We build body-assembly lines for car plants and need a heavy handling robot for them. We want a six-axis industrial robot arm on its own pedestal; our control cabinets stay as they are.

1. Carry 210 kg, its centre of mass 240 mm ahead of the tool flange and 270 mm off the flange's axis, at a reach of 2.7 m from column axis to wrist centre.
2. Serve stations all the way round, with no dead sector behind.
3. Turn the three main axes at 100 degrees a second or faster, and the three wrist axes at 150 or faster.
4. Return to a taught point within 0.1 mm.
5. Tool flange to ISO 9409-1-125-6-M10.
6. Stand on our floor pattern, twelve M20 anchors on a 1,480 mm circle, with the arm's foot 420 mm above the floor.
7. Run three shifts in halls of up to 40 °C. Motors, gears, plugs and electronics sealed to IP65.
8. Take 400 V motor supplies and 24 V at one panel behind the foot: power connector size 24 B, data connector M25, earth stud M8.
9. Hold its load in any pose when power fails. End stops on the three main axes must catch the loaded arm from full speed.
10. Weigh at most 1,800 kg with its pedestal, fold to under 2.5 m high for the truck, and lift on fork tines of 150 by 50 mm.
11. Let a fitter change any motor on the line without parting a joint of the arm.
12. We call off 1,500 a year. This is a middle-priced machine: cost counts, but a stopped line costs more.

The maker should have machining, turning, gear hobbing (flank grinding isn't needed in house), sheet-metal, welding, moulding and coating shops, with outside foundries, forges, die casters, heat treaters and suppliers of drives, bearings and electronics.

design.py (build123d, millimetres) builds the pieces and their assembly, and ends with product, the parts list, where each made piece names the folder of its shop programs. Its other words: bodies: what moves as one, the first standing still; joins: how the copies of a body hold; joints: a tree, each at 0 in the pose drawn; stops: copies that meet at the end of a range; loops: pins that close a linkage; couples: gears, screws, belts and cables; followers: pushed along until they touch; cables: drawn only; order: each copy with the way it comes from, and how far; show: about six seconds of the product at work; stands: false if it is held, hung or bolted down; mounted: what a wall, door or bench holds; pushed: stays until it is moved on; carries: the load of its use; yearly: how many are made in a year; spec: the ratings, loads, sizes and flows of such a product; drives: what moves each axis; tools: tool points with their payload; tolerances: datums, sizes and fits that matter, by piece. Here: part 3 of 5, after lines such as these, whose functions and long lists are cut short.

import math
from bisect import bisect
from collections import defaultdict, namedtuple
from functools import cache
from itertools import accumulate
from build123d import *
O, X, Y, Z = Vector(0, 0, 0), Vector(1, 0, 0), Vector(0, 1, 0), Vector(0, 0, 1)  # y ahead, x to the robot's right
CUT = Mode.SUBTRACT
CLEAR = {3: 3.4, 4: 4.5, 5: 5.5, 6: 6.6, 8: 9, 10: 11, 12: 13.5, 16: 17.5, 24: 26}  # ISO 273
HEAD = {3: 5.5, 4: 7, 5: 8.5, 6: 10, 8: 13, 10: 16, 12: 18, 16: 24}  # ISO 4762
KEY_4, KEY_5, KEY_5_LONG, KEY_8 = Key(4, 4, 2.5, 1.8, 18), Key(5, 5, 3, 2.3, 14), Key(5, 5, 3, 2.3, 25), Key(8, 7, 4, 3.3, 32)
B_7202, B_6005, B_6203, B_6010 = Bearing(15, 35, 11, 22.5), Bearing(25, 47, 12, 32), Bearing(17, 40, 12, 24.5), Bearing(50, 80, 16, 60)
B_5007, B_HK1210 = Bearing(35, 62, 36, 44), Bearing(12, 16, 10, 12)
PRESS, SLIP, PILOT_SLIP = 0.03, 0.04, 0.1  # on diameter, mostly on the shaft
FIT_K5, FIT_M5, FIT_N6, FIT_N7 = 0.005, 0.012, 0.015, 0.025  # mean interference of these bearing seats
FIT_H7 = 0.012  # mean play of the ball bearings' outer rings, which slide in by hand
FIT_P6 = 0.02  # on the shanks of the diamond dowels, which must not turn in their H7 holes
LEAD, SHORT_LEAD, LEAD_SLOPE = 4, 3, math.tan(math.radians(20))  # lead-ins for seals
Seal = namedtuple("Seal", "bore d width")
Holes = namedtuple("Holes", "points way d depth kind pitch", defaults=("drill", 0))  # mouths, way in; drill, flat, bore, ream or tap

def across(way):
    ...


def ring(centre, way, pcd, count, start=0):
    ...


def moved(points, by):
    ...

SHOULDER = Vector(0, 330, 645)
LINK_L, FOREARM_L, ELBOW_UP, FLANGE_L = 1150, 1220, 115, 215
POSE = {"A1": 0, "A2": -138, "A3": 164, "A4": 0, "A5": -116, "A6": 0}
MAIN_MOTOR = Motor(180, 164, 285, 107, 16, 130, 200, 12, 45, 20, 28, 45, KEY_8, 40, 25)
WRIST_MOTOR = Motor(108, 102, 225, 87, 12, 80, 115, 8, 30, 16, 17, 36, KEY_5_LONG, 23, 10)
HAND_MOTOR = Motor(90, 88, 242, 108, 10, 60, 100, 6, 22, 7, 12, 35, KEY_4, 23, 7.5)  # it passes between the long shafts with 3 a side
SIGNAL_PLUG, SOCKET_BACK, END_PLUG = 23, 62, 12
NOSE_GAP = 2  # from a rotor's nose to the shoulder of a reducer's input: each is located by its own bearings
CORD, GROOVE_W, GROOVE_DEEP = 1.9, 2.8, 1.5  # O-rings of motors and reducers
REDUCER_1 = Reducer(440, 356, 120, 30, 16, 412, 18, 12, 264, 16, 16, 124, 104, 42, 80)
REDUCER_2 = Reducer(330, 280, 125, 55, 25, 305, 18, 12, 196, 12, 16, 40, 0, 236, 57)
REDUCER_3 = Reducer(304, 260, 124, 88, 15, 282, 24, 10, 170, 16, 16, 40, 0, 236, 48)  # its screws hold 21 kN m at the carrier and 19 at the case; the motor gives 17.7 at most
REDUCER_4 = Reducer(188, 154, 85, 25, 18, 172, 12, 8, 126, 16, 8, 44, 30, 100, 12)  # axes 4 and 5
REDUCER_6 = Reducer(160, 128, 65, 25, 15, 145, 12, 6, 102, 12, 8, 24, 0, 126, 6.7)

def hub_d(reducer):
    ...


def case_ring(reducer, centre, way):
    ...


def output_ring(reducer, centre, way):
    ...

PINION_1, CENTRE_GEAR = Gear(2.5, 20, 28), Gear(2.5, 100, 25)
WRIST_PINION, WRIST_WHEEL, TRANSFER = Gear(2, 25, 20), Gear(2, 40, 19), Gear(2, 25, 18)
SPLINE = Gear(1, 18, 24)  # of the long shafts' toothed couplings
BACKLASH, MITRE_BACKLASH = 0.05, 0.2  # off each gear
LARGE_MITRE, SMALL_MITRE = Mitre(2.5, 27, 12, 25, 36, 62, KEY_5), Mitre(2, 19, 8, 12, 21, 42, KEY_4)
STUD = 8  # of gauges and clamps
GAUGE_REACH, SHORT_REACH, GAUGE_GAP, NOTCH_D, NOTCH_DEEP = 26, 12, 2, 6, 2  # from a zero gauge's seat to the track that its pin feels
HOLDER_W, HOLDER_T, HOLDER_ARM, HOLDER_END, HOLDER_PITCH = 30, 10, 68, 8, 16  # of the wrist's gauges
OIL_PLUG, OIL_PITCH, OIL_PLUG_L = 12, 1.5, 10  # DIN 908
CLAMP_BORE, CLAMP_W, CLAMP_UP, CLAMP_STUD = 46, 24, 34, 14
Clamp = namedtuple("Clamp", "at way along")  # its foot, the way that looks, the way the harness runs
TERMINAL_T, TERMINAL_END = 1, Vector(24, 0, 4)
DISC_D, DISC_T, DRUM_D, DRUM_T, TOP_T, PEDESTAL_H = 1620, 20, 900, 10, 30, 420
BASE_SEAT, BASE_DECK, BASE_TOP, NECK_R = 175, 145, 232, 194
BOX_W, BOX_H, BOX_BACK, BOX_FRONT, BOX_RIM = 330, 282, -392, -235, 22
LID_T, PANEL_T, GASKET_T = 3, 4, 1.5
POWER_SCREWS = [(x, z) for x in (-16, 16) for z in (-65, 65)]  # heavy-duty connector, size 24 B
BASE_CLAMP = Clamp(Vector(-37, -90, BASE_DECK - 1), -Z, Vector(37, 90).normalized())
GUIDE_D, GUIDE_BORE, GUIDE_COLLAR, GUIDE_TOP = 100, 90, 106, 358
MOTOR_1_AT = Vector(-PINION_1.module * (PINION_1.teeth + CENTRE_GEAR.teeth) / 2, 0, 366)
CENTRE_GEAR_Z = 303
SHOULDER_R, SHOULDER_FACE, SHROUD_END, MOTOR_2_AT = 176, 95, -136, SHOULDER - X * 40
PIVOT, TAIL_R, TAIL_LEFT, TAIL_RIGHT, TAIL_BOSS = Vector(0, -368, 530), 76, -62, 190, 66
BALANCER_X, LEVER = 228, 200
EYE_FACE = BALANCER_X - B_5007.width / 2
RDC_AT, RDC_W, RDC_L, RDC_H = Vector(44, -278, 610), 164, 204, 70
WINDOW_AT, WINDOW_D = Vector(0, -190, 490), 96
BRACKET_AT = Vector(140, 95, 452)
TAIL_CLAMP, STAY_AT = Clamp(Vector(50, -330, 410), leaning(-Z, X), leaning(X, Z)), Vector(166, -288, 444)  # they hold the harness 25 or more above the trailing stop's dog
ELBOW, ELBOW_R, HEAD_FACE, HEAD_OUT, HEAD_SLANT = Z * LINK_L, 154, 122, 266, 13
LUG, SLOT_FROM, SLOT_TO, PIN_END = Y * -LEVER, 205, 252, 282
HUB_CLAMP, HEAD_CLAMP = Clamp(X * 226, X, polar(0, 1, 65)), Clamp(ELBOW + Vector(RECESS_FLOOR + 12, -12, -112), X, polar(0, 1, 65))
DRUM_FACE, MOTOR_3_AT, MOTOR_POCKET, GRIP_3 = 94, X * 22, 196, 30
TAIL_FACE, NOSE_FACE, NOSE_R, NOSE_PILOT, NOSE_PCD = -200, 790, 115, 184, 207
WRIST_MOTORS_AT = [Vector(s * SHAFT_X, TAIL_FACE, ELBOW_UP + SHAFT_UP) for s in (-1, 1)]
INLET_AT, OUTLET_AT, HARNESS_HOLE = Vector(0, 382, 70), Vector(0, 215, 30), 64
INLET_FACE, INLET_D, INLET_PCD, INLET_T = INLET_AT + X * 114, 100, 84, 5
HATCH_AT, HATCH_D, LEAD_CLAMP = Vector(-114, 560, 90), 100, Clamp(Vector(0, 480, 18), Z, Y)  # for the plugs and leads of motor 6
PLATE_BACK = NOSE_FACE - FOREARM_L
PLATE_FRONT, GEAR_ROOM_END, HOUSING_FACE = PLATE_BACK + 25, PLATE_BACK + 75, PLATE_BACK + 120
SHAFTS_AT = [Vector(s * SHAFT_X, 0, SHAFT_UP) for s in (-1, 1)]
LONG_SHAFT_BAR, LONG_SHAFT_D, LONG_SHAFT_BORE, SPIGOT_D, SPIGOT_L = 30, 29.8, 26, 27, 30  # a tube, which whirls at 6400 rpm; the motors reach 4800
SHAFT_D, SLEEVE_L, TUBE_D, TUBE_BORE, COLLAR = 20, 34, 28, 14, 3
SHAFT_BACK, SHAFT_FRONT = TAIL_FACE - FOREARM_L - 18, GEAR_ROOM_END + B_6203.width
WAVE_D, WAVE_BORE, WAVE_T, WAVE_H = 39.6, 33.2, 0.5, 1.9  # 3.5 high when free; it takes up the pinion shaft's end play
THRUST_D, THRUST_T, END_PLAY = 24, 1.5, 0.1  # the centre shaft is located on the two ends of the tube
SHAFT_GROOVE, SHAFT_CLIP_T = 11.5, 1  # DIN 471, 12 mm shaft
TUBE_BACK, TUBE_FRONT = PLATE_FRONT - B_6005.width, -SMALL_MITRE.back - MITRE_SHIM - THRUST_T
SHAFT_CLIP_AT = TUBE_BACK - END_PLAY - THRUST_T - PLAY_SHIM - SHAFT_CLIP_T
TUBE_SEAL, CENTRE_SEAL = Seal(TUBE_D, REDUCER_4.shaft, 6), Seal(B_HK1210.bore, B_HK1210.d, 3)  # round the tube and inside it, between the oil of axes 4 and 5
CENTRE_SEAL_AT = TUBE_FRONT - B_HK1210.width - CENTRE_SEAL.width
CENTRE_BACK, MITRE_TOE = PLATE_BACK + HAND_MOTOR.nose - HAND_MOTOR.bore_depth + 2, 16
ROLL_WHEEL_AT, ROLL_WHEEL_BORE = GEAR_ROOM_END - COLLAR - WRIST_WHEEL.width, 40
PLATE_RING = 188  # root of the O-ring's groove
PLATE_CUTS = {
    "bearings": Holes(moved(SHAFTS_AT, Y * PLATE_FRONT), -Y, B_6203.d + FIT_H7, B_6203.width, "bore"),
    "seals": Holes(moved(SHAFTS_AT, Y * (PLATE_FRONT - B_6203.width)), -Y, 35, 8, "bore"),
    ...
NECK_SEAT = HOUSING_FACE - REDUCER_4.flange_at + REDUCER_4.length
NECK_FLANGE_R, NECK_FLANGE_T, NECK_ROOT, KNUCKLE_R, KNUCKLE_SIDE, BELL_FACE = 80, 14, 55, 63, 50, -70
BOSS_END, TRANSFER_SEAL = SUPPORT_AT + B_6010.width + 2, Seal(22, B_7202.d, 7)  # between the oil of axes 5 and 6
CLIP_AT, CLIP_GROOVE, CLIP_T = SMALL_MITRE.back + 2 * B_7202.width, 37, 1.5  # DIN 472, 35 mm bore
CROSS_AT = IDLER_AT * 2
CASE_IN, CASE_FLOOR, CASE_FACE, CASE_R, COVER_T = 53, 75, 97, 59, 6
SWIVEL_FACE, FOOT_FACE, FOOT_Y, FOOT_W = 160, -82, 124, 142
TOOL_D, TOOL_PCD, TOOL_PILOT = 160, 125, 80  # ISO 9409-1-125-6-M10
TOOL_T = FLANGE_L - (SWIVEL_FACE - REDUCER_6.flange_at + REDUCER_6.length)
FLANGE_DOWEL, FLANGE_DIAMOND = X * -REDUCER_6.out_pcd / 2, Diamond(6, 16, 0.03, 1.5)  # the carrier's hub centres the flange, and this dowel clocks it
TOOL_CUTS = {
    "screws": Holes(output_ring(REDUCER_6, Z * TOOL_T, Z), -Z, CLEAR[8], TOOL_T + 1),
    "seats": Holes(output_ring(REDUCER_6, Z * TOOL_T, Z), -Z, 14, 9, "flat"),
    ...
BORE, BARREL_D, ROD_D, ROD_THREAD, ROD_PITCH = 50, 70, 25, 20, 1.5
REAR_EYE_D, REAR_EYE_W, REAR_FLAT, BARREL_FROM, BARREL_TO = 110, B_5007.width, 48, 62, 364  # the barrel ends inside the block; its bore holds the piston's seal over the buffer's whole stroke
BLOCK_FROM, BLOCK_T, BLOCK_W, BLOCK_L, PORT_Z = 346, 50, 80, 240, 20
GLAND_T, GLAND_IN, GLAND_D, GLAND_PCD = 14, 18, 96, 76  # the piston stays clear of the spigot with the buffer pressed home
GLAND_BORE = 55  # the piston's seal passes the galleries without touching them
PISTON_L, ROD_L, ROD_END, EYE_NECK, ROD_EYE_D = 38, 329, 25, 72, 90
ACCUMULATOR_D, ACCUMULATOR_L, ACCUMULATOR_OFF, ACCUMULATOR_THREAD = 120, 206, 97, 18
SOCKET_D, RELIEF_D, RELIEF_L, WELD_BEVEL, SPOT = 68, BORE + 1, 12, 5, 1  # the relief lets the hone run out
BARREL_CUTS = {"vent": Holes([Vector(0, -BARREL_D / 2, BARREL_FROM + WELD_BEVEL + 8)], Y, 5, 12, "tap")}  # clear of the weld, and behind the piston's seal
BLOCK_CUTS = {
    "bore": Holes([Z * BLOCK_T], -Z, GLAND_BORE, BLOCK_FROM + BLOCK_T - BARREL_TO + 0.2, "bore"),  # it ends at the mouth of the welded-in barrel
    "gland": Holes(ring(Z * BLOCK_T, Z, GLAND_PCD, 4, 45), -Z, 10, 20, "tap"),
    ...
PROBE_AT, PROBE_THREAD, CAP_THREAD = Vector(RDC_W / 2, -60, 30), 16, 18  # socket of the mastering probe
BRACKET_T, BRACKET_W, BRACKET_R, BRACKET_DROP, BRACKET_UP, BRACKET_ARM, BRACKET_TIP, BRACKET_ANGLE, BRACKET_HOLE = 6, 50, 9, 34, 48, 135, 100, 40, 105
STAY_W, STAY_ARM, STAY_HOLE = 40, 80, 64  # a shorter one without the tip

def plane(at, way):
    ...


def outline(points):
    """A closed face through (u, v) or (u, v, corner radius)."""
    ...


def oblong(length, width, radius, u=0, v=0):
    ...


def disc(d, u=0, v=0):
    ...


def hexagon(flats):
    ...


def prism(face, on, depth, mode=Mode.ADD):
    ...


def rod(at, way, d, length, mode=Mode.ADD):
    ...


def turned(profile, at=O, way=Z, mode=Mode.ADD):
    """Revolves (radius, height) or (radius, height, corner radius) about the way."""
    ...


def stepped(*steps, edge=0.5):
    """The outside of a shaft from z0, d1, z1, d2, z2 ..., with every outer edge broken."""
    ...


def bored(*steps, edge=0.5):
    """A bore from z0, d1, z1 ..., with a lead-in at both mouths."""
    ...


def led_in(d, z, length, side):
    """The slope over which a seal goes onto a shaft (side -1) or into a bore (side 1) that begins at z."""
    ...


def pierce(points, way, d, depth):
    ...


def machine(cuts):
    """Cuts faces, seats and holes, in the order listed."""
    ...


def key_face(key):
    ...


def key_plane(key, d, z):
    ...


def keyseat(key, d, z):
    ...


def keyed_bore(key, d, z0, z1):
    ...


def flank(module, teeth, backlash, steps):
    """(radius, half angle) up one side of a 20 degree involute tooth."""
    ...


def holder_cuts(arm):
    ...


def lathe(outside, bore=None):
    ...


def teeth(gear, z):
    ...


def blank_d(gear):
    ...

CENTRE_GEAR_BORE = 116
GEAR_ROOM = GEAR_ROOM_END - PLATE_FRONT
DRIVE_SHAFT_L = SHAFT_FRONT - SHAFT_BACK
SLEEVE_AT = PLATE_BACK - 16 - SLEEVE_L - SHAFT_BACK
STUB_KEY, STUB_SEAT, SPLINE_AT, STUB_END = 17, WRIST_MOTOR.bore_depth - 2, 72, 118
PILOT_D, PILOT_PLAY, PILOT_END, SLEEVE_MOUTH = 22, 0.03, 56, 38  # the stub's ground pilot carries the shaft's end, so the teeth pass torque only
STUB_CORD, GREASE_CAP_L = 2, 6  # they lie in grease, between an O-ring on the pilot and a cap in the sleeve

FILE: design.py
SHAFT_STUB = stepped(0, WRIST_MOTOR.bore - 0.03, STUB_SEAT, PILOT_D - PILOT_PLAY, PILOT_END, blank_d(SPLINE), SPLINE_AT + SPLINE.width)
STUB_GROOVES = [(PILOT_D - 2 * GROOVE_DEEP, 45, 45 + GROOVE_W), (15, PILOT_END, SPLINE_AT)]  # diameter, from, to
SPLINE_BORE, SPLINE_PLAY, SPLINE_FROM, SPLINE_TO = 16.4, 0.1, SPLINE_AT - 3, SPLINE_AT + SPLINE.width + 3
SPLINE_SLEEVE = (stepped(SLEEVE_MOUTH, LONG_SHAFT_D, STUB_END, SPIGOT_D + PRESS, STUB_END + SPIGOT_L),
                 led_in(PILOT_D, SLEEVE_MOUTH, SHORT_LEAD, 1) + [(PILOT_D / 2, SPLINE_FROM - 2), (SPLINE_BORE / 2, SPLINE_FROM + 1)] + bored(SPLINE_FROM, SPLINE_BORE, SPLINE_TO, PILOT_D, STUB_END + SPIGOT_L)[2:])
DRIVE_SHAFT = (stepped(STUB_END, LONG_SHAFT_D, SLEEVE_AT),
               bored(STUB_END, SPIGOT_D, STUB_END + SPIGOT_L + 1, LONG_SHAFT_BORE, SLEEVE_AT - SPIGOT_L - 1, SPIGOT_D, SLEEVE_AT, edge=0.3))
PINION_SHAFT = stepped(SLEEVE_AT + 1, B_6203.bore + PRESS, SLEEVE_AT + SLEEVE_L, SHAFT_D, DRIVE_SHAFT_L - GEAR_ROOM - 2 * B_6203.width, B_6203.bore + FIT_M5, DRIVE_SHAFT_L)
PINION_SHAFT_KEYS = (SLEEVE_AT + SLEEVE_L / 2, DRIVE_SHAFT_L - B_6203.width - GEAR_ROOM / 2)
COUPLING_SLEEVE = stepped(-SPIGOT_L, SPIGOT_D + PRESS, 0, LONG_SHAFT_D, SLEEVE_L), bored(-SPIGOT_L, B_6203.bore, SLEEVE_L)


def make_shaft_stub():
    with BuildPart() as stub:
        lathe(SHAFT_STUB)
        for cut in STUB_GROOVES:
            groove(*cut)
        teeth(SPLINE, SPLINE_AT)
        keyseat(KEY_5_LONG, WRIST_MOTOR.bore, STUB_KEY)
    return stub.part


def spline_outline():
    side = flank(SPLINE.module, SPLINE.teeth, BACKLASH - SPLINE_PLAY, 3)
    side.append((side[-1][0] + 0.25 * SPLINE.module, side[-1][1]))
    gap = [(r, -a) for r, a in side] + side[::-1]
    return [(r * math.cos(a + turn), r * math.sin(a + turn)) for turn in (2 * math.pi * k / SPLINE.teeth for k in range(SPLINE.teeth)) for r, a in gap]


def make_spline_sleeve():
    with BuildPart() as sleeve:
        lathe(*SPLINE_SLEEVE)
        prism(outline(spline_outline()), Plane.XY, STUB_END + SPIGOT_L, CUT)
    return sleeve.part


def make_drive_shaft():
    with BuildPart() as shaft:
        lathe(*DRIVE_SHAFT)
    return shaft.part


def make_pinion_shaft():
    with BuildPart() as shaft:
        lathe(PINION_SHAFT)
        for z in PINION_SHAFT_KEYS:
            keyseat(KEY_5_LONG, B_6203.bore, z)
    return shaft.part


def make_coupling_sleeve():
    with BuildPart() as sleeve:
        lathe(*COUPLING_SLEEVE)
        keyed_bore(KEY_5_LONG, B_6203.bore, -SPIGOT_L, SLEEVE_L)
    return sleeve.part


BEND_TUBE = (stepped(TUBE_BACK, B_6005.bore + FIT_M5, PLATE_FRONT + COLLAR + WRIST_WHEEL.width, TUBE_D, -LARGE_MITRE.back - B_6005.width, B_6005.bore + FIT_M5, TUBE_FRONT),
             bored(TUBE_BACK, TUBE_BORE, CENTRE_SEAL_AT, B_HK1210.d - FIT_N6, TUBE_FRONT))
BEND_TUBE_KEYS = (PLATE_FRONT + 11, -LARGE_MITRE.back + 9)


def make_bend_tube():
    with BuildPart() as tube:
        lathe(*BEND_TUBE)
        for z in BEND_TUBE_KEYS:
            keyseat(KEY_5, B_6005.bore, z)
    return tube.part


SPACER_D, SPACER_BORE, SPACER_END = 48, 41, -LARGE_MITRE.back - B_6005.width - END_PLAY
BEARING_SPACER = stepped(NECK_SEAT, SPACER_D, SPACER_END - 16, B_6005.d - SLIP, SPACER_END, edge=0.6), bored(NECK_SEAT, SPACER_BORE, SPACER_END)


def make_bearing_spacer():  # carries the mitre gear's thrust from the tube's front bearing to reducer 4
    with BuildPart() as spacer:
        lathe(*BEARING_SPACER)
    return spacer.part


CENTRE_SHAFT = stepped(CENTRE_BACK, HAND_MOTOR.bore - 0.02, SHAFT_CLIP_AT + SHAFT_CLIP_T / 2, B_HK1210.bore, -SMALL_MITRE.back, SMALL_MITRE.bore + FIT_M5, -MITRE_TOE)  # the gear's seat passes through the needle bush
CENTRE_GROOVE = (SHAFT_GROOVE, SHAFT_CLIP_AT, SHAFT_CLIP_AT + SHAFT_CLIP_T + 0.1)
SMALL_KEY_AT, MOTOR_KEY_AT = (MITRE_TOE + SMALL_MITRE.back) / 2, CENTRE_BACK + 16


def make_centre_shaft():  # motor 6 slides off its rear end
    with BuildPart() as shaft:
        lathe(CENTRE_SHAFT)
        groove(*CENTRE_GROOVE)
        keyseat(KEY_4, HAND_MOTOR.bore, MOTOR_KEY_AT)
        keyseat(KEY_4, SMALL_MITRE.bore, -SMALL_KEY_AT)
    return shaft.part


TRANSFER_AT = CASE_FLOOR + 2
CLAMP_UNDER = 1  # the shank's step lies inside the first bearing, so the mitre gear's hub clamps the inner rings
TRANSFER_GEAR = [*stepped(MITRE_TOE, SMALL_MITRE.bore + 0.02, SMALL_MITRE.back + CLAMP_UNDER, B_7202.bore + FIT_K5, CLIP_AT, TRANSFER_SEAL.bore, TRANSFER_AT)[:-4], *led_in(TRANSFER_SEAL.bore, CLIP_AT, SHORT_LEAD, -1),
                 *stepped(CLIP_AT, TRANSFER_SEAL.bore, TRANSFER_AT, blank_d(TRANSFER), TRANSFER_AT + TRANSFER.width)[2:]]


def make_transfer_gear():
    with BuildPart() as gear:
        lathe(TRANSFER_GEAR)
        teeth(TRANSFER, TRANSFER_AT)
        keyseat(KEY_4, SMALL_MITRE.bore, SMALL_KEY_AT)
    return gear.part


IDLER = stepped(CASE_FLOOR + 0.2, 24, TRANSFER_AT, blank_d(TRANSFER), TRANSFER_AT + TRANSFER.width, 24, CASE_FACE + 0.8), bored(CASE_FLOOR + 0.2, B_HK1210.d - FIT_N6, CASE_FACE + 0.8)


def make_idler_gear():
    with BuildPart() as gear:
        lathe(*IDLER)
        teeth(TRANSFER, TRANSFER_AT)
    return gear.part


WRIST_PLATE = (stepped(PLATE_BACK - 4, NOSE_PILOT - PILOT_SLIP, PLATE_BACK, 2 * NOSE_R, PLATE_FRONT),
               bored(PLATE_BACK - 4, 140, PLATE_BACK, HAND_MOTOR.pilot, PLATE_BACK + 4, B_6005.d + FIT_H7, PLATE_FRONT))  # the tube's rear bearing floats


def make_wrist_plate():
    with BuildPart() as plate:
        turned(WRIST_PLATE[0] + WRIST_PLATE[1][::-1], O, Y)
        machine(PLATE_CUTS)
        prism(disc(PLATE_RING + 2 * GROOVE_W) - disc(PLATE_RING), plane(Y * PLATE_FRONT, -Y), GROOVE_DEEP, CUT)
    return plate.part


TOOL_FLANGE = stepped(-4, TOOL_D, TOOL_T, edge=1), bored(-4, hub_d(REDUCER_6), 0, 0, TOOL_T - 8, TOOL_PILOT, TOOL_T)


def make_tool_flange():
    with BuildPart() as flange:
        lathe(*TOOL_FLANGE)
        machine(TOOL_CUTS)
    return flange.part


BARREL = ([(RELIEF_D / 2 + 1, BARREL_FROM), (BARREL_D / 2, BARREL_FROM + WELD_BEVEL), *stepped(BARREL_FROM, BARREL_D, BLOCK_FROM - 0.5, SOCKET_D + PRESS, BARREL_TO)[2:]],
          bored(BARREL_FROM, RELIEF_D, BARREL_FROM + RELIEF_L, BORE, BARREL_TO, edge=0.2)[:-2] + led_in(BORE, BARREL_TO, -LEAD, 1))
BARREL_END = [*stepped(REAR_FLAT, BARREL_D, BARREL_FROM, edge=1.5)[:2], (BARREL_D / 2, BARREL_FROM - WELD_BEVEL), (RELIEF_D / 2 + 1, BARREL_FROM),
              *stepped(REAR_FLAT, BARREL_D, BARREL_FROM, RELIEF_D - 0.1, BARREL_FROM + 3)[4:]]
REAR_EYE = stepped(-REAR_EYE_W / 2, REAR_EYE_D, REAR_EYE_W / 2, edge=3)
REAR_EYE_CUTS = {"bearing": Holes([Z * REAR_EYE_W / 2], -Z, B_5007.d - FIT_N7, REAR_EYE_W + 1, "bore")}
ROD_SEAL, PISTON_SEAL, WIPER = Seal(ROD_D, 35, 7), Seal(40, BORE, 7), Seal(ROD_D, 33, 5)  # U-cups in grooves, their lips toward the oil
STRIP_W, STRIP_T, RUN_GAP = 9.5, 1.5, 0.3  # guide strips keep rod and piston off the metal
GLAND_CORD, BACKUP_T = 3, 1.4
ROD_SEAL_GROOVE, ROD_GUIDE_GROOVE = (ROD_SEAL.d, -14, -14 + ROD_SEAL.width + 1), (ROD_D + 2 * STRIP_T, -4, -4 + STRIP_W + 0.2)
RETAINING_D = ROD_SEAL.d - 1  # the rod seal snaps in behind this rim, and the oil presses it onto the groove's solid side
GLAND = (stepped(-GLAND_IN, GLAND_BORE - SLIP, 0, GLAND_D, GLAND_T, edge=1),
         led_in(RETAINING_D, -GLAND_IN, SHORT_LEAD, 1) + bored(-GLAND_IN, RETAINING_D, ROD_SEAL_GROOVE[2], ROD_D + RUN_GAP, GLAND_T - WIPER.width, WIPER.d, GLAND_T)[2:])
GLAND_GROOVE = (GLAND_BORE - 4.6, -12, -8 + BACKUP_T)  # diameter, from, to
GLAND_CUTS = {"screws": Holes(ring(Z * GLAND_T, Z, GLAND_PCD, 4, 45), -Z, CLEAR[10], GLAND_T + 1)}
PISTON_FLOOR, PISTON_TAPPED = 8, PISTON_L - ROD_END - 2  # a blind hole, so that no oil passes along the thread
PISTON = stepped(0, BORE - RUN_GAP, PISTON_L, edge=1), bored(0, 0, PISTON_FLOOR, ROD_THREAD - ROD_PITCH, PISTON_TAPPED, ROD_THREAD, PISTON_L, edge=0)
PISTON_SEAL_GROOVE, PISTON_GUIDE_GROOVE = (PISTON_SEAL.bore, 12, 12 + PISTON_SEAL.width + 1), (BORE - 2 * STRIP_T, 24, 24 + STRIP_W + 0.2)
ROD_STEPS = stepped(-ROD_END, ROD_THREAD, 0, ROD_D, ROD_L, ROD_THREAD, ROD_L + ROD_END, edge=1)
PISTON_ROD = ROD_STEPS[:5] + led_in(ROD_D, ROD_L, -SHORT_LEAD, -1) + ROD_STEPS[7:]
ROD_RELIEFS = [(ROD_THREAD - 2.4, -4, 0), (ROD_THREAD - 2.4, ROD_L, ROD_L + 4)]


def groove(d, z0, z1):
    turned([(d / 2, z0), (d / 2 + 6, z0), (d / 2 + 6, z1), (d / 2, z1)], mode=CUT)


def inner_groove(d, z0, z1):
    rod(Z * z0, Z, d, z1 - z0, CUT)


def make_balancer_barrel():
    with BuildPart() as barrel:
        lathe(*BARREL)
        machine(BARREL_CUTS)
    return barrel.part


def make_barrel_end():
    with BuildPart() as end:
        lathe(BARREL_END)
    return end.part


def make_rear_eye():
    with BuildPart() as eye:
        lathe(REAR_EYE)
        machine(REAR_EYE_CUTS)
        split(bisect_by=Plane.YZ.offset(REAR_FLAT), keep=Keep.BOTTOM)
    return eye.part

def make_balancer_block():
    with BuildPart() as head:
        Box(BLOCK_W, BLOCK_L, BLOCK_T, align=(Align.CENTER, Align.CENTER, Align.MIN))
        machine(BLOCK_CUTS)
        turned([(0, BLOCK_T - LEAD), *led_in(GLAND_BORE, BLOCK_T, -LEAD, 1), (0, BLOCK_T)], mode=CUT)
    return head.part


def make_gland():
    with BuildPart() as gland:
        lathe(*GLAND)
        groove(*GLAND_GROOVE)
        inner_groove(*ROD_GUIDE_GROOVE)
        inner_groove(*ROD_SEAL_GROOVE)
        machine(GLAND_CUTS)
    return gland.part


def make_piston():
    with BuildPart() as piston:
        lathe(*PISTON)
        groove(*PISTON_SEAL_GROOVE)
        groove(*PISTON_GUIDE_GROOVE)
    return piston.part


def make_piston_rod():
    with BuildPart() as piston_rod:
        lathe(PISTON_ROD)
        for relief in ROD_RELIEFS:
            groove(*relief)
    return piston_rod.part


REAR_PIN_END, FRONT_PIN_END = B_5007.width + 16, PIN_END - EYE_FACE
REAR_PIN = (stepped(-41, B_5007.bore - 0.02, B_5007.width, B_5007.land, B_5007.width + 8, 92, REAR_PIN_END, edge=1),
            bored(-41, CLEAR[12], REAR_PIN_END - 6, 20, REAR_PIN_END))
FRONT_PIN = stepped(-25, B_5007.bore - 0.02, B_5007.width, 46 - SLIP, FRONT_PIN_END, edge=1), bored(-25, CLEAR[12], FRONT_PIN_END - 13, 20, FRONT_PIN_END)


def make_rear_pin():
    with BuildPart() as pin:
        lathe(*REAR_PIN)
    return pin.part


def make_front_pin():
    with BuildPart() as pin:
        lathe(*FRONT_PIN)
    return pin.part


# ---------------------------------------------------------------- bought pieces

@cache
def make_ring(bore, d, width, z=0):
    """Washers, seals, spacers and the rings inside bought units."""
    with BuildPart() as part:
        turned([(bore / 2, z), (d / 2, z), (d / 2, z + width), (bore / 2, z + width)])
    return part.part


def raceway(bearing, play=0):
    r, w = bearing.land / 2 + play, bearing.width
    return [(r, 0.3 * w), (r - 0.6, 0.4 * w), (r - 0.6, 0.6 * w), (r, 0.7 * w)] if bearing.land > bearing.bore else []


def make_inner_ring(bearing):
    r0, r1, w = bearing.bore / 2, bearing.land / 2, bearing.width
    with BuildPart() as part:
        turned([(r0, 0), (r1, 0), *raceway(bearing), (r1, w), (r0, w)])
    return part.part


def make_outer_ring(bearing):
    """With its rolling elements and seals, which stand back from the faces."""
    r0, r1, w = bearing.land / 2 + 0.02, bearing.d / 2, bearing.width
    lip = r1 - max((bearing.land - bearing.bore) / 2, 1)
    with BuildPart() as part:
        turned([(r0, 0.5), (lip, 0.5), (lip, 0), (r1, 0), (r1, w), (lip, w), (lip, w - 0.5), (r0, w - 0.5), *raceway(bearing, 0.02)[::-1]])
    return part.part


def make_lip_seal(bore, d, width):
    r0, r1 = bore / 2, d / 2
    with BuildPart() as seal:
        turned([(r0 + 1, 0), (r1, 0), (r1, width), (r1 - 1.2, width), (r1 - 1.2, 2), (r0 + 2, 2), (r0 + 1.5, width - 1), (r0, width - 1), (r0, width - 3)])
    return seal.part


def make_centre_seal():
    r0, r1, width = CENTRE_SEAL.bore / 2, CENTRE_SEAL.d / 2, CENTRE_SEAL.width
    with BuildPart() as seal:
        turned([(r0 + 0.4, 0), (r1, 0), (r1, width), (r1 - 0.7, width), (r1 - 0.7, 1), (r0 + 0.9, 1), (r0 + 0.4, width - 0.3), (r0 - 0.3, width - 0.6)])
    return seal.part


def make_u_cup(seal):
    """Heel on z = 0; each lip stands 0.6 proud until it is fitted."""
    middle, half, h = (seal.d + seal.bore) / 4, (seal.d - seal.bore) / 4, seal.width
    side = [(half - 0.35, 0), (half - 0.1, 0.4), (half - 0.25, 0.4 * h), (half + 0.6, 0.82 * h), (half, h), (1, h)]
    with BuildPart() as cup:
        turned([(middle + r, z) for r, z in side] + [(middle, 0.55 * h, 0.2)] + [(middle - r, z) for r, z in side[::-1]])
    return cup.part


def make_split_ring(bore, d, width, gap):
    with BuildPart() as strip:
        add(make_ring(bore, d, width))
        prism(oblong(d, gap, gap / 4, d / 2), Plane.XY, width, CUT)
    return strip.part


def make_o_ring(root, cord):
    """On the root of its groove, before the bore squeezes it."""
    with BuildPart() as seal:
        Torus((root + cord) / 2, cord / 2, align=(Align.CENTER, Align.CENTER, Align.MIN))
    return seal.part


def make_grommet(d, length, cables):
    with BuildPart() as grommet:
        lathe(stepped(-length, d, 0, d + 10, 4, edge=1.5))
        for cable_d, r, angle in cables:
            pierce(ring(Z * -length, Z, 2 * r, 1, angle), Z, cable_d, length + 4)
    return grommet.part


def make_screw(d, length):
    with BuildPart() as screw:
        turned([(0, -length), (d / 2 - 0.6, -length), (d / 2, 0.6 - length), (d / 2, 0), (HEAD[d] / 2, 0), (HEAD[d] / 2, 0.9 * d), (HEAD[d] / 2 - 0.1 * d, d), (0, d)])
        prism(hexagon({3: 2.5, 4: 3, 5: 4, 6: 5, 8: 6, 10: 8, 12: 10, 16: 14}[d]), Plane.XY.offset(0.45 * d), d, CUT)
    return screw.part


def hex_head(flats, z0, z1):
    prism(hexagon(flats), Plane.XY.offset(z0), z1 - z0)
    turned([(0, z0), (flats / 2, z0), (flats * 0.6, z0 + flats * 0.07), (flats * 0.6, z1 - flats * 0.07), (flats / 2, z1), (0, z1)], mode=Mode.INTERSECT)


def make_foot_bolt():
    with BuildPart() as bolt:
        hex_head(36, 0, 15)
        turned([(0, -60), (11.4, -60), (12, -59.4), (12, 0), (0, 0)])
    return bolt.part


def make_nut(d, flats, height):
    with BuildPart() as nut:
        hex_head(flats, 0, height)
        rod(O, Z, d, height, CUT)
    return nut.part


def make_dowel(d, length):
    with BuildPart() as dowel:
        lathe(stepped(0, d, length))
    return dowel.part


def make_diamond_dowel(pin):
    half, r = pin.length / 2, (pin.d - pin.slip) / 2
    tip = math.sqrt(r ** 2 - (pin.land / 2) ** 2)
    relief = [(pin.land / 2, tip), (pin.land / 2, pin.d), (pin.d, pin.d)]
    with BuildPart() as dowel:
        lathe(stepped(0, pin.d + FIT_P6, half, 2 * r, pin.length))
        for side in (-1, 1):
            prism(outline([(side * x, y) for x, y in ((pin.d / 3, 0), *relief, *((x, -y) for x, y in relief[::-1]))]), Plane.XY.offset(half), half, CUT)
    return dowel.part


def make_key(key):
    with BuildPart() as part:
        prism(key_face(key), Plane.XY, key.h)
    return part.part


def make_circlip():
    with BuildPart() as clip:
        prism(disc(CLIP_GROOVE) - disc(31.4, 0.6), Plane.XY, CLIP_T)
        prism(outline([(0, 0), (20, -4), (20, 4)]), Plane.XY, CLIP_T, CUT)
    return clip.part


def make_shaft_circlip():
    with BuildPart() as clip:
        prism(disc(15, -0.3) - disc(SHAFT_GROOVE), Plane.XY, SHAFT_CLIP_T)
        prism(outline([(0, 0), (10, -1.5), (10, 1.5)]), Plane.XY, SHAFT_CLIP_T, CUT)
    return clip.part


def make_wave_washer():
    def wave(d):
        return Edge.make_spline([p + Z * ((WAVE_H - WAVE_T) / 2 * (1 - math.cos(k * math.pi / 4))) for k, p in enumerate(ring(O, Z, d, 24))], periodic=True)

    with BuildPart() as washer:
        add(Solid.extrude(Face.make_surface_from_curves(wave(WAVE_BORE), wave(WAVE_D)), Z * WAVE_T))
    return washer.part


def make_grease_cap():
    with BuildPart() as cap:
        lathe(stepped(0, PILOT_D + PRESS, GREASE_CAP_L, edge=0.3), bored(0, 0, 1, PILOT_D - 2, GREASE_CAP_L, edge=0))
    return cap.part


def make_oil_plug():
    with BuildPart() as plug:
        lathe(stepped(-OIL_PLUG_L, OIL_PLUG, 0, 17, 3))
        prism(hexagon(6), Plane.XY.offset(-4), 7, CUT)
    return plug.part


def make_stop_buffer(size):
    with BuildPart() as buffer:
        turned([(0, -size.length), (size.stud / 2, -size.length), (size.stud / 2, 0), (size.d / 2, 0), (size.d / 2, size.height, 3), (0, size.height)])
    return buffer.part


def make_zero_gauge(reach):
    """With its cap on and its pin sprung back; the mastering probe presses the pin onto the track."""
    tip = GAUGE_GAP - reach
    with BuildPart() as gauge:
        hex_head(12, 0, 5)
        lathe(stepped(-STUD, STUD, 1, 11, 16))
        turned([(0, tip), (1.5, tip + 1.5), (1.5, 0), (0, 0)])
    return gauge.part


def make_eye_bolt():
    with BuildPart() as bolt:
        turned([(0, -27), (8, -27), (8, 0), (17.5, 0), (16, 12), (0, 12)])
        turned([(17.5, -7, 6), (31.5, -7, 6), (31.5, 7, 6), (17.5, 7, 6)], Z * 34, X)
    return bolt.part


def make_harness_clamp():
    with BuildPart() as clamp:
        lathe(stepped(-CLAMP_STUD, STUD, 0, 20, 10))
        prism(disc(CLAMP_BORE + 12) - disc(CLAMP_BORE), plane((0, -CLAMP_W / 2, CLAMP_UP), Y), CLAMP_W)
    return clamp.part


def make_harness_gland():
    with BuildPart() as gland:
        lathe(stepped(0, INLET_D, INLET_T, CLAMP_BORE + 12, CLAMP_W), bored(0, CLAMP_BORE, CLAMP_W))
        pierce(ring(O, Z, INLET_PCD, 4, 45), Z, CLEAR[6], INLET_T)
    return gland.part


def make_clamp_insert(cables):
    """Squeezed by its clamp, it grips each cable."""
    with BuildPart() as insert:
        lathe(stepped(-CLAMP_W / 2, CLAMP_BORE + 1, CLAMP_W / 2, edge=1))
        for cable_d, r, angle in cables:
            pierce(ring(Z * -CLAMP_W / 2, Z, 2 * r, 1, angle), Z, cable_d - 0.3, CLAMP_W)
    return insert.part


def make_guide_liner():
    with BuildPart() as liner:
        lathe(stepped(BASE_DECK - 8, GUIDE_BORE + 0.08, GUIDE_TOP, GUIDE_D - 2, GUIDE_TOP + 5), bored(BASE_DECK - 8, GUIDE_BORE - 6, GUIDE_TOP + 5, edge=1.5))
    return liner.part


def make_ring_terminal():
    with BuildPart() as terminal:
        rod(O, Z, 15, TERMINAL_T)
        prism(oblong(14, 5, 1, 10), Plane.XY, TERMINAL_T)
        rod(TERMINAL_END, -X, 7, 11)
        rod(O, Z, 8.4, TERMINAL_T, CUT)
    return terminal.part


def make_bonded_lip(seal):
    with BuildPart() as lip:
        turned([(seal.bore / 2, -0.2), (seal.web / 2, 0.1), (seal.web / 2, seal.t - 0.1), (seal.bore / 2, seal.t + 0.2)])
    return lip.part


def make_probe_socket():
    with BuildPart() as socket:
        lathe(stepped(-10, PROBE_THREAD, 0, 22, 2, CAP_THREAD, 10))
        rod(Z * 3, Z, 13, 7, CUT)
    return socket.part


def make_probe_cap():
    with BuildPart() as cap:
        lathe(stepped(2, 28, 12, edge=1.5), bored(2, CAP_THREAD, 10, 0, 12))
    return cap.part


def make_power_connector():
    with BuildPart() as socket:
        prism(oblong(43, 140, 4), Plane.XY, 4)
        prism(oblong(43, 120, 5), Plane.XY, 27)
        prism(oblong(34, 110, 3), Plane.XY, 27, CUT)
        pierce(POWER_SCREWS, Z, CLEAR[4], 4)
        for side in (-1, 1):  # locking lever
            prism(oblong(4, 100, 1, side * 23), Plane.XY.offset(10), 16)
    return socket.part


def make_power_insert():
    """Six modules, one for each axis: three pins for the phases and four small ones, two of them for the brake."""
    rows = [14.6 * (k - 2.5) for k in range(6)]
    with BuildPart() as insert:
        prism(oblong(34, 110, 3), Plane.XY.offset(-16), 50)
        prism(oblong(30, 92, 2), Plane.XY.offset(20), 14, CUT)
        pins = [disc(4, x, y + 3) for x in (-9, 0, 9) for y in rows] + [disc(1.6, x, y - 4) for x in (-9, -3, 3, 9) for y in rows]
        extrude([Plane.XY.offset(20) * pin for pin in pins], amount=11, dir=Z)
    return insert.part


def make_data_connector():
    with BuildPart() as socket:
        lathe(stepped(-14, 25, 0, 34, 5, 27, 26))
        rod(Z * 12, Z, 21, 14, CUT)
    return socket.part


def make_earth_stud():
    with BuildPart() as stud:
        hex_head(13, 2, 9)
        lathe(stepped(-16, 8, 0, 30, 2, 8, 24))
    return stud.part


def plug_end(d):
    return Vector(d + 29, 0, (d + 15) / 2)


def make_motor_plug(d):
    """An angled plug, M23 or M40: z along its socket, x along the cable."""
    r, (length, _, up) = d / 2, plug_end(d)
    with BuildPart() as plug:
        turned([(0, 2), (r + 3.5, 2), (r + 3.5, up + r + 3.5, 5), (0, up + r + 3.5)])
        turned([(0, 0), (r + 1.5, 0), (r + 1.5, length - 10), (r - 1.5, length - 8), (r - 2.5, length), (0, length)], Z * up, X)
        rod(O, Z, d, 12, CUT)
    return plug.part


def make_filling_valve():
    with BuildPart() as valve:
        hex_head(17, 0, 9)
        lathe(stepped(-OIL_PLUG_L, OIL_PLUG, 12, 19, 32))
    return valve.part


def make_breather():
    with BuildPart() as breather:
        hex_head(8, 0, 4)
        lathe(stepped(-6, 5, 4, 7, 8))
    return breather.part


def make_accumulator():
    r = ACCUMULATOR_D / 2
    with BuildPart() as bottle:
        hex_head(32, 0, 16)
        turned([(0, -13), (ACCUMULATOR_THREAD / 2, -13), (ACCUMULATOR_THREAD / 2, 1), (15, 1), (15, 22), (r, 30, 40), (r, ACCUMULATOR_L - 22, 40), (14, ACCUMULATOR_L - 14), (14, ACCUMULATOR_L), (0, ACCUMULATOR_L)])
        turned([(0, -13), (4, -13), (4, 28), (r - 9, 39, 36), (r - 9, ACCUMULATOR_L - 31, 36), (0, ACCUMULATOR_L - 23)], mode=CUT)
    return bottle.part


def make_pressure_gauge():
    with BuildPart() as gauge:
        hex_head(17, 0, 8)
        lathe(stepped(-OIL_PLUG_L, OIL_PLUG, 8, 50, 32, edge=1))
        rod(Z * 30, Z, 44, 2, CUT)
    return gauge.part


@cache
def make_mitre_gear(mitre):
    """Apex at the origin, hub toward +z, a tooth and the keyway toward +x."""
    m, virtual, lean = mitre.module, mitre.teeth * math.sqrt(2), math.sqrt(0.5)
    cone = m * virtual / 2
    toe = 1 - mitre.width / cone
    side = [(r * math.sin(a), r * math.cos(a) - cone) for r, a in flank(m, virtual, MITRE_BACKLASH, 3)]
    side = [(side[0][0], -1.6 * m), *side]
    at = lambda along, up: ((along + up) * lean, (along - up) * lean)
    heel = [Vector(at(cone, h)[0], t, at(cone, h)[1]) for t, h in side + [(-t, h) for t, h in side[::-1]]]
    tooth = Solid.make_loft([Wire.make_polygon([p * k for p in heel]) for k in (toe, 1)], True)
    front, back = at(cone * toe - 0.5, -1.3 * m * toe), at(cone + 0.5, -1.3 * m)
    with BuildPart() as gear:
        turned([(0, front[1] + 1), (front[0] - 1, front[1] + 1), front, back, (back[0] - 2, back[1] + 2), (mitre.hub / 2, back[1] + 2), (mitre.hub / 2, mitre.back), (0, mitre.back)])
        add([Rot(0, 0, 360 * k / mitre.teeth) * tooth for k in range(mitre.teeth)])
        keyed_bore(mitre.key, mitre.bore, 0, mitre.back)
    return gear.part


def motor_inside(motor):
    """Stator bore, bearing diameter and width, and where the stator's room and its rear wall begin and the housing ends."""
    width, room = motor.flange_t, 2 * motor.flange_t + 6
    return motor.body - 14, motor.shaft + 2 * width, width, room, room + motor.stack + 32, motor.length - 22


def clipped_square(side, diagonal):
    cut = diagonal / math.sqrt(2) - side / 2
    return outline([(p.X, p.Y) for k in range(4) for p in (Vector(side / 2, s * cut).rotate(Axis.Z, 90 * k) for s in (-1, 1))])


def motor_sockets(motor):
    """Place and thread of the power socket and of the resolver socket."""
    return [(Vector(motor.body / 2, s * (d + 13) / 2, motor.length - SOCKET_BACK), d) for s, d in ((-1, motor.plug), (1, SIGNAL_PLUG))]


def face_groove(root, z):
    add(make_ring(root, root + 2 * GROOVE_W, GROOVE_DEEP, z), mode=CUT)


def make_motor_housing(motor):
    bore, seat, width, room, wall, end = motor_inside(motor)
    screws = ring(O, Z, motor.pcd, 4, 45)
    with BuildPart() as housing:
        prism(clipped_square(motor.body, motor.pcd + 2), Plane.XY, end)
        pierce(screws, Z, HEAD[motor.screw] + 4, end)
        for z in (room, wall):  # seams of the end shields
            prism(oblong(motor.flange + 4, motor.flange + 4, 1) - clipped_square(motor.body - 2, motor.pcd), Plane.XY.offset(z), 1.5, CUT)
        prism(clipped_square(motor.flange, motor.pcd + 2.6 * motor.screw), Plane.XY, motor.flange_t)
        lathe(stepped(-3.5, motor.pilot - SLIP, 1))
        pierce(screws, Z, CLEAR[motor.screw], motor.flange_t)
        face_groove(motor.pilot + 3, 0)
        for at, d in motor_sockets(motor):
            rod(at - X, X, d, 13)
        turned([(0, -4), *bored(-4, motor.shaft + 1, 4, seat, room, bore, wall, seat, wall + width, bore, end, edge=0), (0, end)], mode=CUT)
    return housing.part


def make_motor_o_ring(motor):
    return make_o_ring(motor.pilot + 3, CORD)


def make_motor_stator(motor):
    bore, _, _, room, wall, _ = motor_inside(motor)
    r0, r1, z0, z1 = round(0.3 * bore), bore / 2, room + 2, wall - 2
    with BuildPart() as stator:
        turned([(r0 + 4, z0, 3), (r1 - 4, z0, 3), (r1 - 4, z0 + 14), (r1, z0 + 14), (r1, z1 - 14), (r1 - 4, z1 - 14), (r1 - 4, z1, 3), (r0 + 4, z1, 3), (r0 + 4, z1 - 14), (r0, z1 - 14), (r0, z0 + 14), (r0 + 4, z0 + 14)])
    return stator.part


def make_motor_rotor(motor):
    bore, _, _, room, wall, end = motor_inside(motor)
    with BuildPart() as rotor:
        lathe(stepped(-motor.nose, motor.shaft - SLIP, room + 16, 2 * round(0.3 * bore) - 1.6, wall - 16, motor.shaft - SLIP, end - 6, 12, end + 14))
        keyed_bore(motor.key, motor.bore, -motor.nose, motor.bore_depth - motor.nose)
    return rotor.part


def make_motor_bearing(motor):
    _, seat, width, *_ = motor_inside(motor)
    return make_ring(motor.shaft, seat, width)


def make_motor_brake(motor):
    bore, _, width, _, wall, end = motor_inside(motor)
    with BuildPart() as brake:  # magnet, friction disc, pressure plate
        lathe(stepped(wall + width, bore - 10, end - 20, bore - 30, end - 16, bore - 10, end - 10), bored(wall + width, motor.shaft + 0.4, end - 10))
    return brake.part


def make_motor_resolver(motor):
    return make_ring(12.6, 52, 18, motor_inside(motor)[-1] - 2)


def make_motor_cap(motor):
    end, r = motor_inside(motor)[-1], motor.body / 2
    with BuildPart() as cap:
        prism(clipped_square(motor.body, motor.body), Plane.XY.offset(end), 8)
        turned([(0, end + 8), (r - 8, end + 8), (r - 11, motor.length, 5), (0, motor.length)])
        rod(Z * end, Z, 52, 16, CUT)
        rod(Z * end, Z, END_PLUG, motor.length - end, CUT)
    return cap.part


def make_motor_end_plug(motor):
    with BuildPart() as plug:
        lathe(stepped(motor.length - 6, END_PLUG, motor.length, END_PLUG + 6, motor.length + 3))
        prism(hexagon(6), Plane.XY.offset(motor.length - 2), 5, CUT)
    return plug.part


def reducer_inside(reducer):
    """Bore of the case, section of the main bearings, end of the case, start of the front bearing."""
    section, end = round(0.05 * reducer.spigot), reducer.length - (15 if reducer.out_screw == 8 else 21)
    return reducer.spigot - 2 * round(0.04 * reducer.spigot), section, end, end - 6 - section


def drive_pins(reducer):
    bore, section, *_ = reducer_inside(reducer)
    return ring(O, Z, (bore - 2 * section + reducer.shaft) / 2, 8), round(0.2 * (bore - 2 * section - reducer.shaft))


def face_ring_d(reducer):
    return reducer.out_pcd - reducer.out_screw - 14


def pilot_slip(reducer):
    return PILOT_SLIP if reducer.spigot > 180 else SLIP


def output_depth(reducer):
    return {8: 12.5, 16: 29}[reducer.out_screw]


ECCENTRIC, INPUT_PLAY, CASE_GROOVE, REAR_BEARING, PIN_RING = 1.5, 0.06, 8, 3, 2.5  # the pin ring stands in between the main bearings


def make_reducer_case(reducer):
    bore, section, end, front = reducer_inside(reducer)
    with BuildPart() as case:
        lathe(stepped(0, reducer.spigot - pilot_slip(reducer), end))
        lathe(stepped(reducer.flange_at, reducer.d, reducer.flange_at + reducer.flange_t))
        turned([(0, 0), *bored(0, bore, REAR_BEARING + section, bore - 2 * PIN_RING, front, bore, end, edge=0), (0, end)], mode=CUT)
        groove(reducer.spigot - 2 * GROOVE_DEEP, reducer.flange_at - CASE_GROOVE, reducer.flange_at - CASE_GROOVE + GROOVE_W)
        pierce(case_ring(reducer, Z * reducer.flange_at, Z), Z, CLEAR[reducer.screw], reducer.flange_t)
    return case.part


def make_reducer_carrier(reducer, dowels=()):
    bore, section, end, front = reducer_inside(reducer)
    pins, pin_d = drive_pins(reducer)
    with BuildPart() as carrier:
        lathe(stepped(front, bore - 2 * section - SLIP, end + 1, hub_d(reducer) - pilot_slip(reducer), reducer.length))
        extrude([plane(p + Z * 2, Z) * disc(pin_d) for p in pins], amount=front, dir=Z)
        lathe(stepped(0.5, bore - section, REAR_BEARING - SLIP, bore - 2 * section - SLIP, REAR_BEARING + section))
        rod(O, Z, reducer.shaft + INPUT_PLAY, reducer.length, CUT)
        pierce(output_ring(reducer, Z * reducer.length, Z), -Z, reducer.out_screw, output_depth(reducer))
        face_groove(face_ring_d(reducer), reducer.length - GROOVE_DEEP)
        for at in dowels:
            rod(at + Z * reducer.length, -Z, FLANGE_DIAMOND.d, FLANGE_DIAMOND.length / 2, CUT)
    return carrier.part


def disc_t(reducer):
    _, section, _, front = reducer_inside(reducer)
    return (front - section - REAR_BEARING) / 2


def make_cycloid_disc(reducer):
    pins, pin_d = drive_pins(reducer)
    with BuildPart() as cycloid:
        rod((ECCENTRIC, 0, 0.2), Z, reducer_inside(reducer)[0] - 2 * (PIN_RING + ECCENTRIC) - 0.6, disc_t(reducer) - 0.4)
        pierce([X * ECCENTRIC], Z, reducer.shaft + 2 * ECCENTRIC + 6.6, disc_t(reducer))
        pierce(moved(pins, X * ECCENTRIC), Z, pin_d + 2 * ECCENTRIC + 0.04, disc_t(reducer))
    return cycloid.part


def make_main_bearing(reducer):
    bore, section, *_ = reducer_inside(reducer)
    return make_ring(bore - 2 * section, bore, section)


def make_reducer_seal(reducer):
    bore, section, *_ = reducer_inside(reducer)
    return make_lip_seal(bore - 2 * section, bore, 5.5)


def make_reducer_o_ring(reducer):
    return make_o_ring(reducer.spigot - 2 * GROOVE_DEEP, CORD)


def make_face_o_ring(reducer):
    return make_o_ring(face_ring_d(reducer), CORD)


def input_shaft(reducer, steps, key, d, z, hollow=0):
    section = reducer_inside(reducer)[1]
    with BuildPart() as shaft:
        lathe(stepped(*steps), bored(steps[0], hollow, steps[-1]))
        add(make_ring(reducer.shaft - 2, reducer.shaft + 6, 2 * disc_t(reducer) - 0.1, REAR_BEARING + section + 0.05))  # the eccentrics, between the carrier's plates
        prism(key_face(key), key_plane(key, d, z), key.h)
    return shaft.part


def make_input_1():
    seat = BASE_SEAT + REDUCER_1.length - CENTRE_GEAR_Z
    return input_shaft(REDUCER_1, (seat - CENTRE_GEAR.width, CENTRE_GEAR_BORE + PRESS, seat, REDUCER_1.shaft, 100), KEY_8._replace(length=22), CENTRE_GEAR_BORE, seat - CENTRE_GEAR.width / 2, REDUCER_1.hollow)


def make_input_2():
    nose = MOTOR_2_AT.X + MAIN_MOTOR.nose - (SHOULDER_FACE - REDUCER_2.flange_at)
    return input_shaft(REDUCER_2, (nose - 43, MAIN_MOTOR.bore - SLIP, nose + NOSE_GAP, REDUCER_2.shaft, 100), KEY_8, MAIN_MOTOR.bore, nose - 21)


def make_input_3():
    nose = HEAD_FACE + REDUCER_3.flange_at - MOTOR_3_AT.X - MAIN_MOTOR.nose
    return input_shaft(REDUCER_3, (2, REDUCER_3.shaft, nose - NOSE_GAP, MAIN_MOTOR.bore - SLIP, nose + 43), KEY_8, MAIN_MOTOR.bore, nose + 21)


def make_input_4():
    end = ROLL_WHEEL_AT - (HOUSING_FACE - REDUCER_4.flange_at)
    return input_shaft(REDUCER_4, (end, ROLL_WHEEL_BORE + PRESS, end + WRIST_WHEEL.width, REDUCER_4.shaft, 70), KEY_5, ROLL_WHEEL_BORE, end + WRIST_WHEEL.width / 2, REDUCER_4.hollow)


def make_input_5():
    seat = BELL_FACE + REDUCER_4.flange_at + LARGE_MITRE.back
    return input_shaft(REDUCER_4, (seat - 30, LARGE_MITRE.bore + 0.02, seat, REDUCER_4.shaft, 70), KEY_5_LONG, LARGE_MITRE.bore, seat - 15)


def make_input_6():
    seat = CROSS_AT.Y + SMALL_MITRE.back - (SWIVEL_FACE - REDUCER_6.flange_at)
    return input_shaft(REDUCER_6, (seat - 26, SMALL_MITRE.bore + 0.02, seat, REDUCER_6.shaft, 52), KEY_4, SMALL_MITRE.bore, seat - 13)


# ---------------------------------------------------------------- where each copy sits, what it moves with, and when it goes in

def spot(at, way=Z, x=None, turn=0):
    return Plane(Vector(at), x_dir=across(way) if x is None else x, z_dir=way).location * Rot(0, 0, turn)


def point(frame, at):
    return (frame * Pos(Vector(at))).position


def heading(frame, way):
    return point(frame, way) - frame.position


def listed(vector):
    return [round(v, 5) for v in vector]


BASE = Pos(0, 0, PEDESTAL_H)
LINK = BASE * Pos(SHOULDER) * Rot(-90 - POSE["A2"], 0, 0)
ARM = LINK * Pos(ELBOW) * Rot(90 - POSE["A3"], 0, 0)
WRIST = ARM * Pos(0, FOREARM_L, ELBOW_UP)
HAND = WRIST * Rot(-POSE["A5"], 0, 0)
REAR_PIVOT, FRONT_PIVOT = point(BASE, PIVOT + X * BALANCER_X), point(LINK, LUG + X * BALANCER_X)
BALANCER_L = (FRONT_PIVOT - REAR_PIVOT).length
BALANCER = spot(REAR_PIVOT, (FRONT_PIVOT - REAR_PIVOT).normalized(), -X)
FLOOR, RDC, BRACKET, STAY = Pos(0, 0, 0), BASE * Pos(RDC_AT), BASE * Pos(BRACKET_AT - Z * BRACKET_DROP), BASE * Pos(STAY_AT - Z * BRACKET_DROP)
LID = BASE * Plane.XZ.offset(-BOX_BACK + GASKET_T).location
PANEL = LID * Pos(0, 0, PANEL_T + GASKET_T)

PLACES, BODIES, JOINS, ORDER, SCREWS = defaultdict(list), defaultdict(list, frame=[]), [], [], set()


def put(piece, body, *places):
    names = [f"{piece}-{len(PLACES[piece]) + k + 1}" for k in range(len(places))]
    PLACES[piece] += places
    BODIES[body] += names
    return names


def joined(copies, other, how="press"):
    JOINS.extend([copy, other, how] for copy in copies)
    return copies


def step(copies, frame=None, way=None, travel=60):
    return {"put": copies} if frame is None else {"put": copies, "from": listed(heading(frame, way)), "travel": travel}


def via(copies, frame, *moves, **more):
    return {"put": copies, "path": [listed(heading(frame, move)) for move in moves], **more}


def group(name, *steps):
    ORDER.append({"group": name, "steps": list(steps)})
    return ["@" + name]


def fitted(piece, body, frame, points, way, travel=30):
    return step(put(piece, body, *[frame * spot(p, way) for p in points]), frame, way, travel)


def screwed(d, length, body, frame, points, way, grip=0, depth=2):
    SCREWS.add((d, length))
    return fitted(f"Screw M{d}x{length}", body, frame, moved(points, way * grip), way, length + depth)


def sideways(screws):
    """A ring of screws that are brought over their holes from outside the ring, and torqued with an angle head."""
    piece = screws["put"][0].rpartition("-")[0]
    places = [PLACES[piece][int(copy.rpartition("-")[2]) - 1].position for copy in screws["put"]]
    outward = [(at - sum(places, O) / len(places)).normalized() for at in places]
    return [via([copy], FLOOR, Vector(screws["from"]) * screws["travel"], out * 50 + X * math.copysign(75, out.X)) for copy, out in zip(screws["put"], outward)]


def bearing(name, place, outer, inner, shaft, how="press"):
    return put(f"{name} outer ring", outer, place) + joined(put(f"{name} inner ring", inner, place), shaft, how)


def buffers(piece, body, frame, seats):
    return [step(put(piece, body, frame * Plane(at, z_dir=way).location), frame, way, 20) for at, way in seats]


def gauge_holder(gauge, body, frame, holder, piece="Gauge holder", arm=HOLDER_ARM):
    place, cuts = frame * spot(*holder), holder_cuts(arm)
    return [step(put(piece, body, place), place, Z, 30), screwed(6, 20, body, place, cuts["screws"].points, Z), fitted(gauge, body, place, cuts["gauge"].points, Z)]


def oil_plugs(body, frame, cuts):
    return [fitted("Oil plug", body, frame, cuts[name].points, -cuts[name].way, OIL_PLUG_L + 4) for name in ("filler", "drain")]


def keyed(key, body, place, d, heights, shaft):
    return step(joined(put(f"Key {key.w}x{key.length}", body, *[place * key_plane(key, d, z).location for z in heights]), shaft), place, X, 15)


def motor_unit(name, motor, place, body, rotor, rotor_place=None):
    wall = motor_inside(motor)[4]
    return [*(copy for part in ("housing", "stator", "brake", "resolver", "cap", "end plug") for copy in put(f"{name} {part}", body, place)),
            *put(f"{name} bearing", body, place * Pos(0, 0, 4), place * Pos(0, 0, wall)), *put(f"{name} O-ring", body, place * Pos(0, 0, GROOVE_DEEP - CORD)),
            *put(f"{name} rotor", rotor, place if rotor_place is None else rotor_place)]


def motor_screws(motor, place, body, length):
    return screwed(motor.screw, length, body, place, ring(O, Z, motor.pcd, 4, 45), Z, motor.flange_t)


PLUGS = {}


def motor_plugs(axis, motor, place, body, cable_way):
    power, signal = sockets = [(place * spot(at, X, cable_way), d) for at, d in motor_sockets(motor)]
    PLUGS[axis] = body, sockets
    return step(put(f"Power plug M{motor.plug}", body, power[0]) + put("Resolver plug", body, signal[0]), place, X, 15)


def reducer_unit(name, reducer, place, case, carrier, shaft, shaft_body, shaft_place=None, out=None):
    _, section, end, front = reducer_inside(reducer)
    out = place if out is None else out
    return [*put(f"{name} case", case, place), *put(f"{name} carrier", carrier, out),
            *put(f"{name} cycloid disc", carrier, *[out * Pos(0, 0, REAR_BEARING + section + k * disc_t(reducer)) * Rot(0, 0, 180 * k) for k in (0, 1)]),
            *put(f"{name} main bearing", case, place * Pos(0, 0, REAR_BEARING), place * Pos(0, 0, front)), *put(f"{name} lip seal", case, place * spot(Z * end, -Z)),
            *put(f"{name} O-ring", case, place * Pos(0, 0, reducer.flange_at - CASE_GROOVE + 0.5)), *put(f"{name} face O-ring", carrier, out * Pos(0, 0, reducer.length - GROOVE_DEEP)),
            *put(shaft, shaft_body, place if shaft_place is None else shaft_place)]


def case_screws(reducer, place, body, length):
    return screwed(reducer.screw, length, body, place, case_ring(reducer, Z * reducer.flange_at, Z), Z, reducer.flange_t)


def carrier_screws(reducer, place, body, length, grip):
    return screwed(reducer.out_screw, length, body, place, output_ring(reducer, Z * reducer.length, Z), Z, grip)


def meshed(at):
    """The turn that brings a shaft pinion's gap opposite a tooth of its wheel."""
    line = math.degrees(math.atan2(-at.Z, at.X))
    return line + 180 + (line * WRIST_WHEEL.teeth + 180) / WRIST_PINION.teeth


def route(body, frame, *points):
    return [(body, point(frame, p)) for p in points]


def bundle(way):
    """Each point of a route with its direction and two cross directions that don't twist."""
    out, side = [], Vector(1, 0.1, 0.2)
    for k, (body, at) in enumerate(way):
        along = sum(((b[1] - a[1]).normalized() for a, b in zip(way[max(k - 1, 0):k + 1], way[max(k - 1, 0) + 1:k + 2])), O).normalized()
        side = (side - along * side.dot(along)).normalized()
        out.append((body, at, along, side, along.cross(side)))
    return out


def straight(body, frame, at, along, *steps):
    return route(body, frame, *(at + along * s for s in steps))


def through(body, frame, clamp):
    return straight(body, frame, clamp.at + clamp.way * CLAMP_UP, clamp.along, -CLAMP_W, -CLAMP_W / 2, CLAMP_W / 2, CLAMP_W)


# The harness is held on both sides of axes 1, 2 and 3, with its slack in between
BRACKET_CLAMP, STAY_CLAMP = Clamp(X * BRACKET_HOLE, -Z, Y), Clamp(X * STAY_HOLE, -Z, X.rotate(Axis.Z, 32))
RISER = (route("frame", BASE, (-106, -383, 124), (-100, -320, 112), (-74, -190, 96)) + through("frame", BASE, BASE_CLAMP) + route("frame", BASE, (-8, -20, 122), (0, 0, 170), (0, 0, 230))
         + route("column", BASE, (0, 0, 362), (22, -30, 436)))
WINDOW = route("column", BASE, (66, -125, 482)) + straight("column", BASE, WINDOW_AT, X, 16, -9, -42, -60)
SHOULDER_LOOP = (route("column", BASE, (-104, -250, 474), (-58, -322, 428)) + through("column", BASE, TAIL_CLAMP) + route("column", BASE, (140, -322, 377)) + through("column", STAY, STAY_CLAMP)
                 + route("column", BASE, (302, -218, 372), (318, -140, 369), (310, -50, 367), (268, 22, 364)) + through("column", BRACKET, BRACKET_CLAMP) + route("column", BASE, (252, 210, 388))
                 + route("link arm", LINK, (260, -170, -112), (262, -62, -82)))
ELBOW_LOOP = (through("link arm", LINK, HUB_CLAMP) + route("link arm", LINK, (259, 26, 110), (258, 0, 400), (250, 0, 700), (238, -30, 890), (248, -31, 968)) + through("link arm", LINK, HEAD_CLAMP)
              + route("link arm", LINK, (290, 36, 1086), (322, 104, 1052), (336, 160, 1000))
              + route("forearm", ARM, (324, 268, 150), (278, 345, 186), (224, 410, 178), (204, 420, 120), (184, 394, 80)) + straight("forearm", ARM, INLET_FACE, X, 36, CLAMP_W, 0, -14, -36))
ACROSS = route("forearm", ARM, (24, 345, 58), (-8, 255, 40)) + straight("forearm", ARM, OUTLET_AT, X, -60, -78, -106, -122)
HARNESS, LEADS = bundle(RISER + WINDOW + SHOULDER_LOOP + ELBOW_LOOP + ACROSS), bundle(through("forearm", ARM, LEAD_CLAMP))
PAST_WINDOW = len(RISER + WINDOW)
LEAVES = {1: PAST_WINDOW, 2: PAST_WINDOW, 3: None, 4: None, 5: None, 6: -len(ACROSS)}


def grommet(piece, holder, frame, at, way):
    body, _, _, side, _ = min(HARNESS + LEADS, key=lambda station: (station[1] - point(frame, at)).length)
    return step(joined(put(piece, body, spot(point(frame, at), heading(frame, way), side)), holder), frame, way, CLAMP_W)


def clamped(insert, body, frame, clamp, *way_out):
    copy = put("Harness clamp", body, frame * spot(clamp.at, clamp.way, clamp.along.cross(clamp.way)))
    return [via(copy, frame, clamp.way * (CLAMP_STUD + 4), *way_out), grommet(insert, copy[0], frame, clamp.at + clamp.way * CLAMP_UP, clamp.along)]


R1 = BASE * spot(Z * (BASE_SEAT + REDUCER_1.length), -Z)
R2 = BASE * spot(SHOULDER + X * (SHOULDER_FACE - REDUCER_2.flange_at), X)
R2_OUT = LINK * spot(X * (SHOULDER_FACE - REDUCER_2.flange_at), X)
R3 = LINK * spot(ELBOW + X * (HEAD_FACE + REDUCER_3.flange_at), -X)
R3_OUT = ARM * spot(X * (HEAD_FACE + REDUCER_3.flange_at), -X)
R4 = WRIST * spot(Y * (HOUSING_FACE - REDUCER_4.flange_at), Y)
R5, R5_OUT = (frame * spot(X * (BELL_FACE + REDUCER_4.flange_at), -X) for frame in (WRIST, HAND))
R6 = HAND * spot(Y * (SWIVEL_FACE - REDUCER_6.flange_at), Y)

M1, M2, M3, M6 = BASE * spot(MOTOR_1_AT, Z, -Y), BASE * spot(MOTOR_2_AT, -X, Z), ARM * spot(MOTOR_3_AT, -X, -Z), WRIST * spot(Y * PLATE_BACK, -Y, -Z)
M4, M5 = (ARM * spot(at, -Y, -Z) for at in WRIST_MOTORS_AT)
SHAFT_4, SHAFT_5 = (WRIST * spot(at + Y * SHAFT_BACK, Y, turn=meshed(at)) for at in SHAFTS_AT)
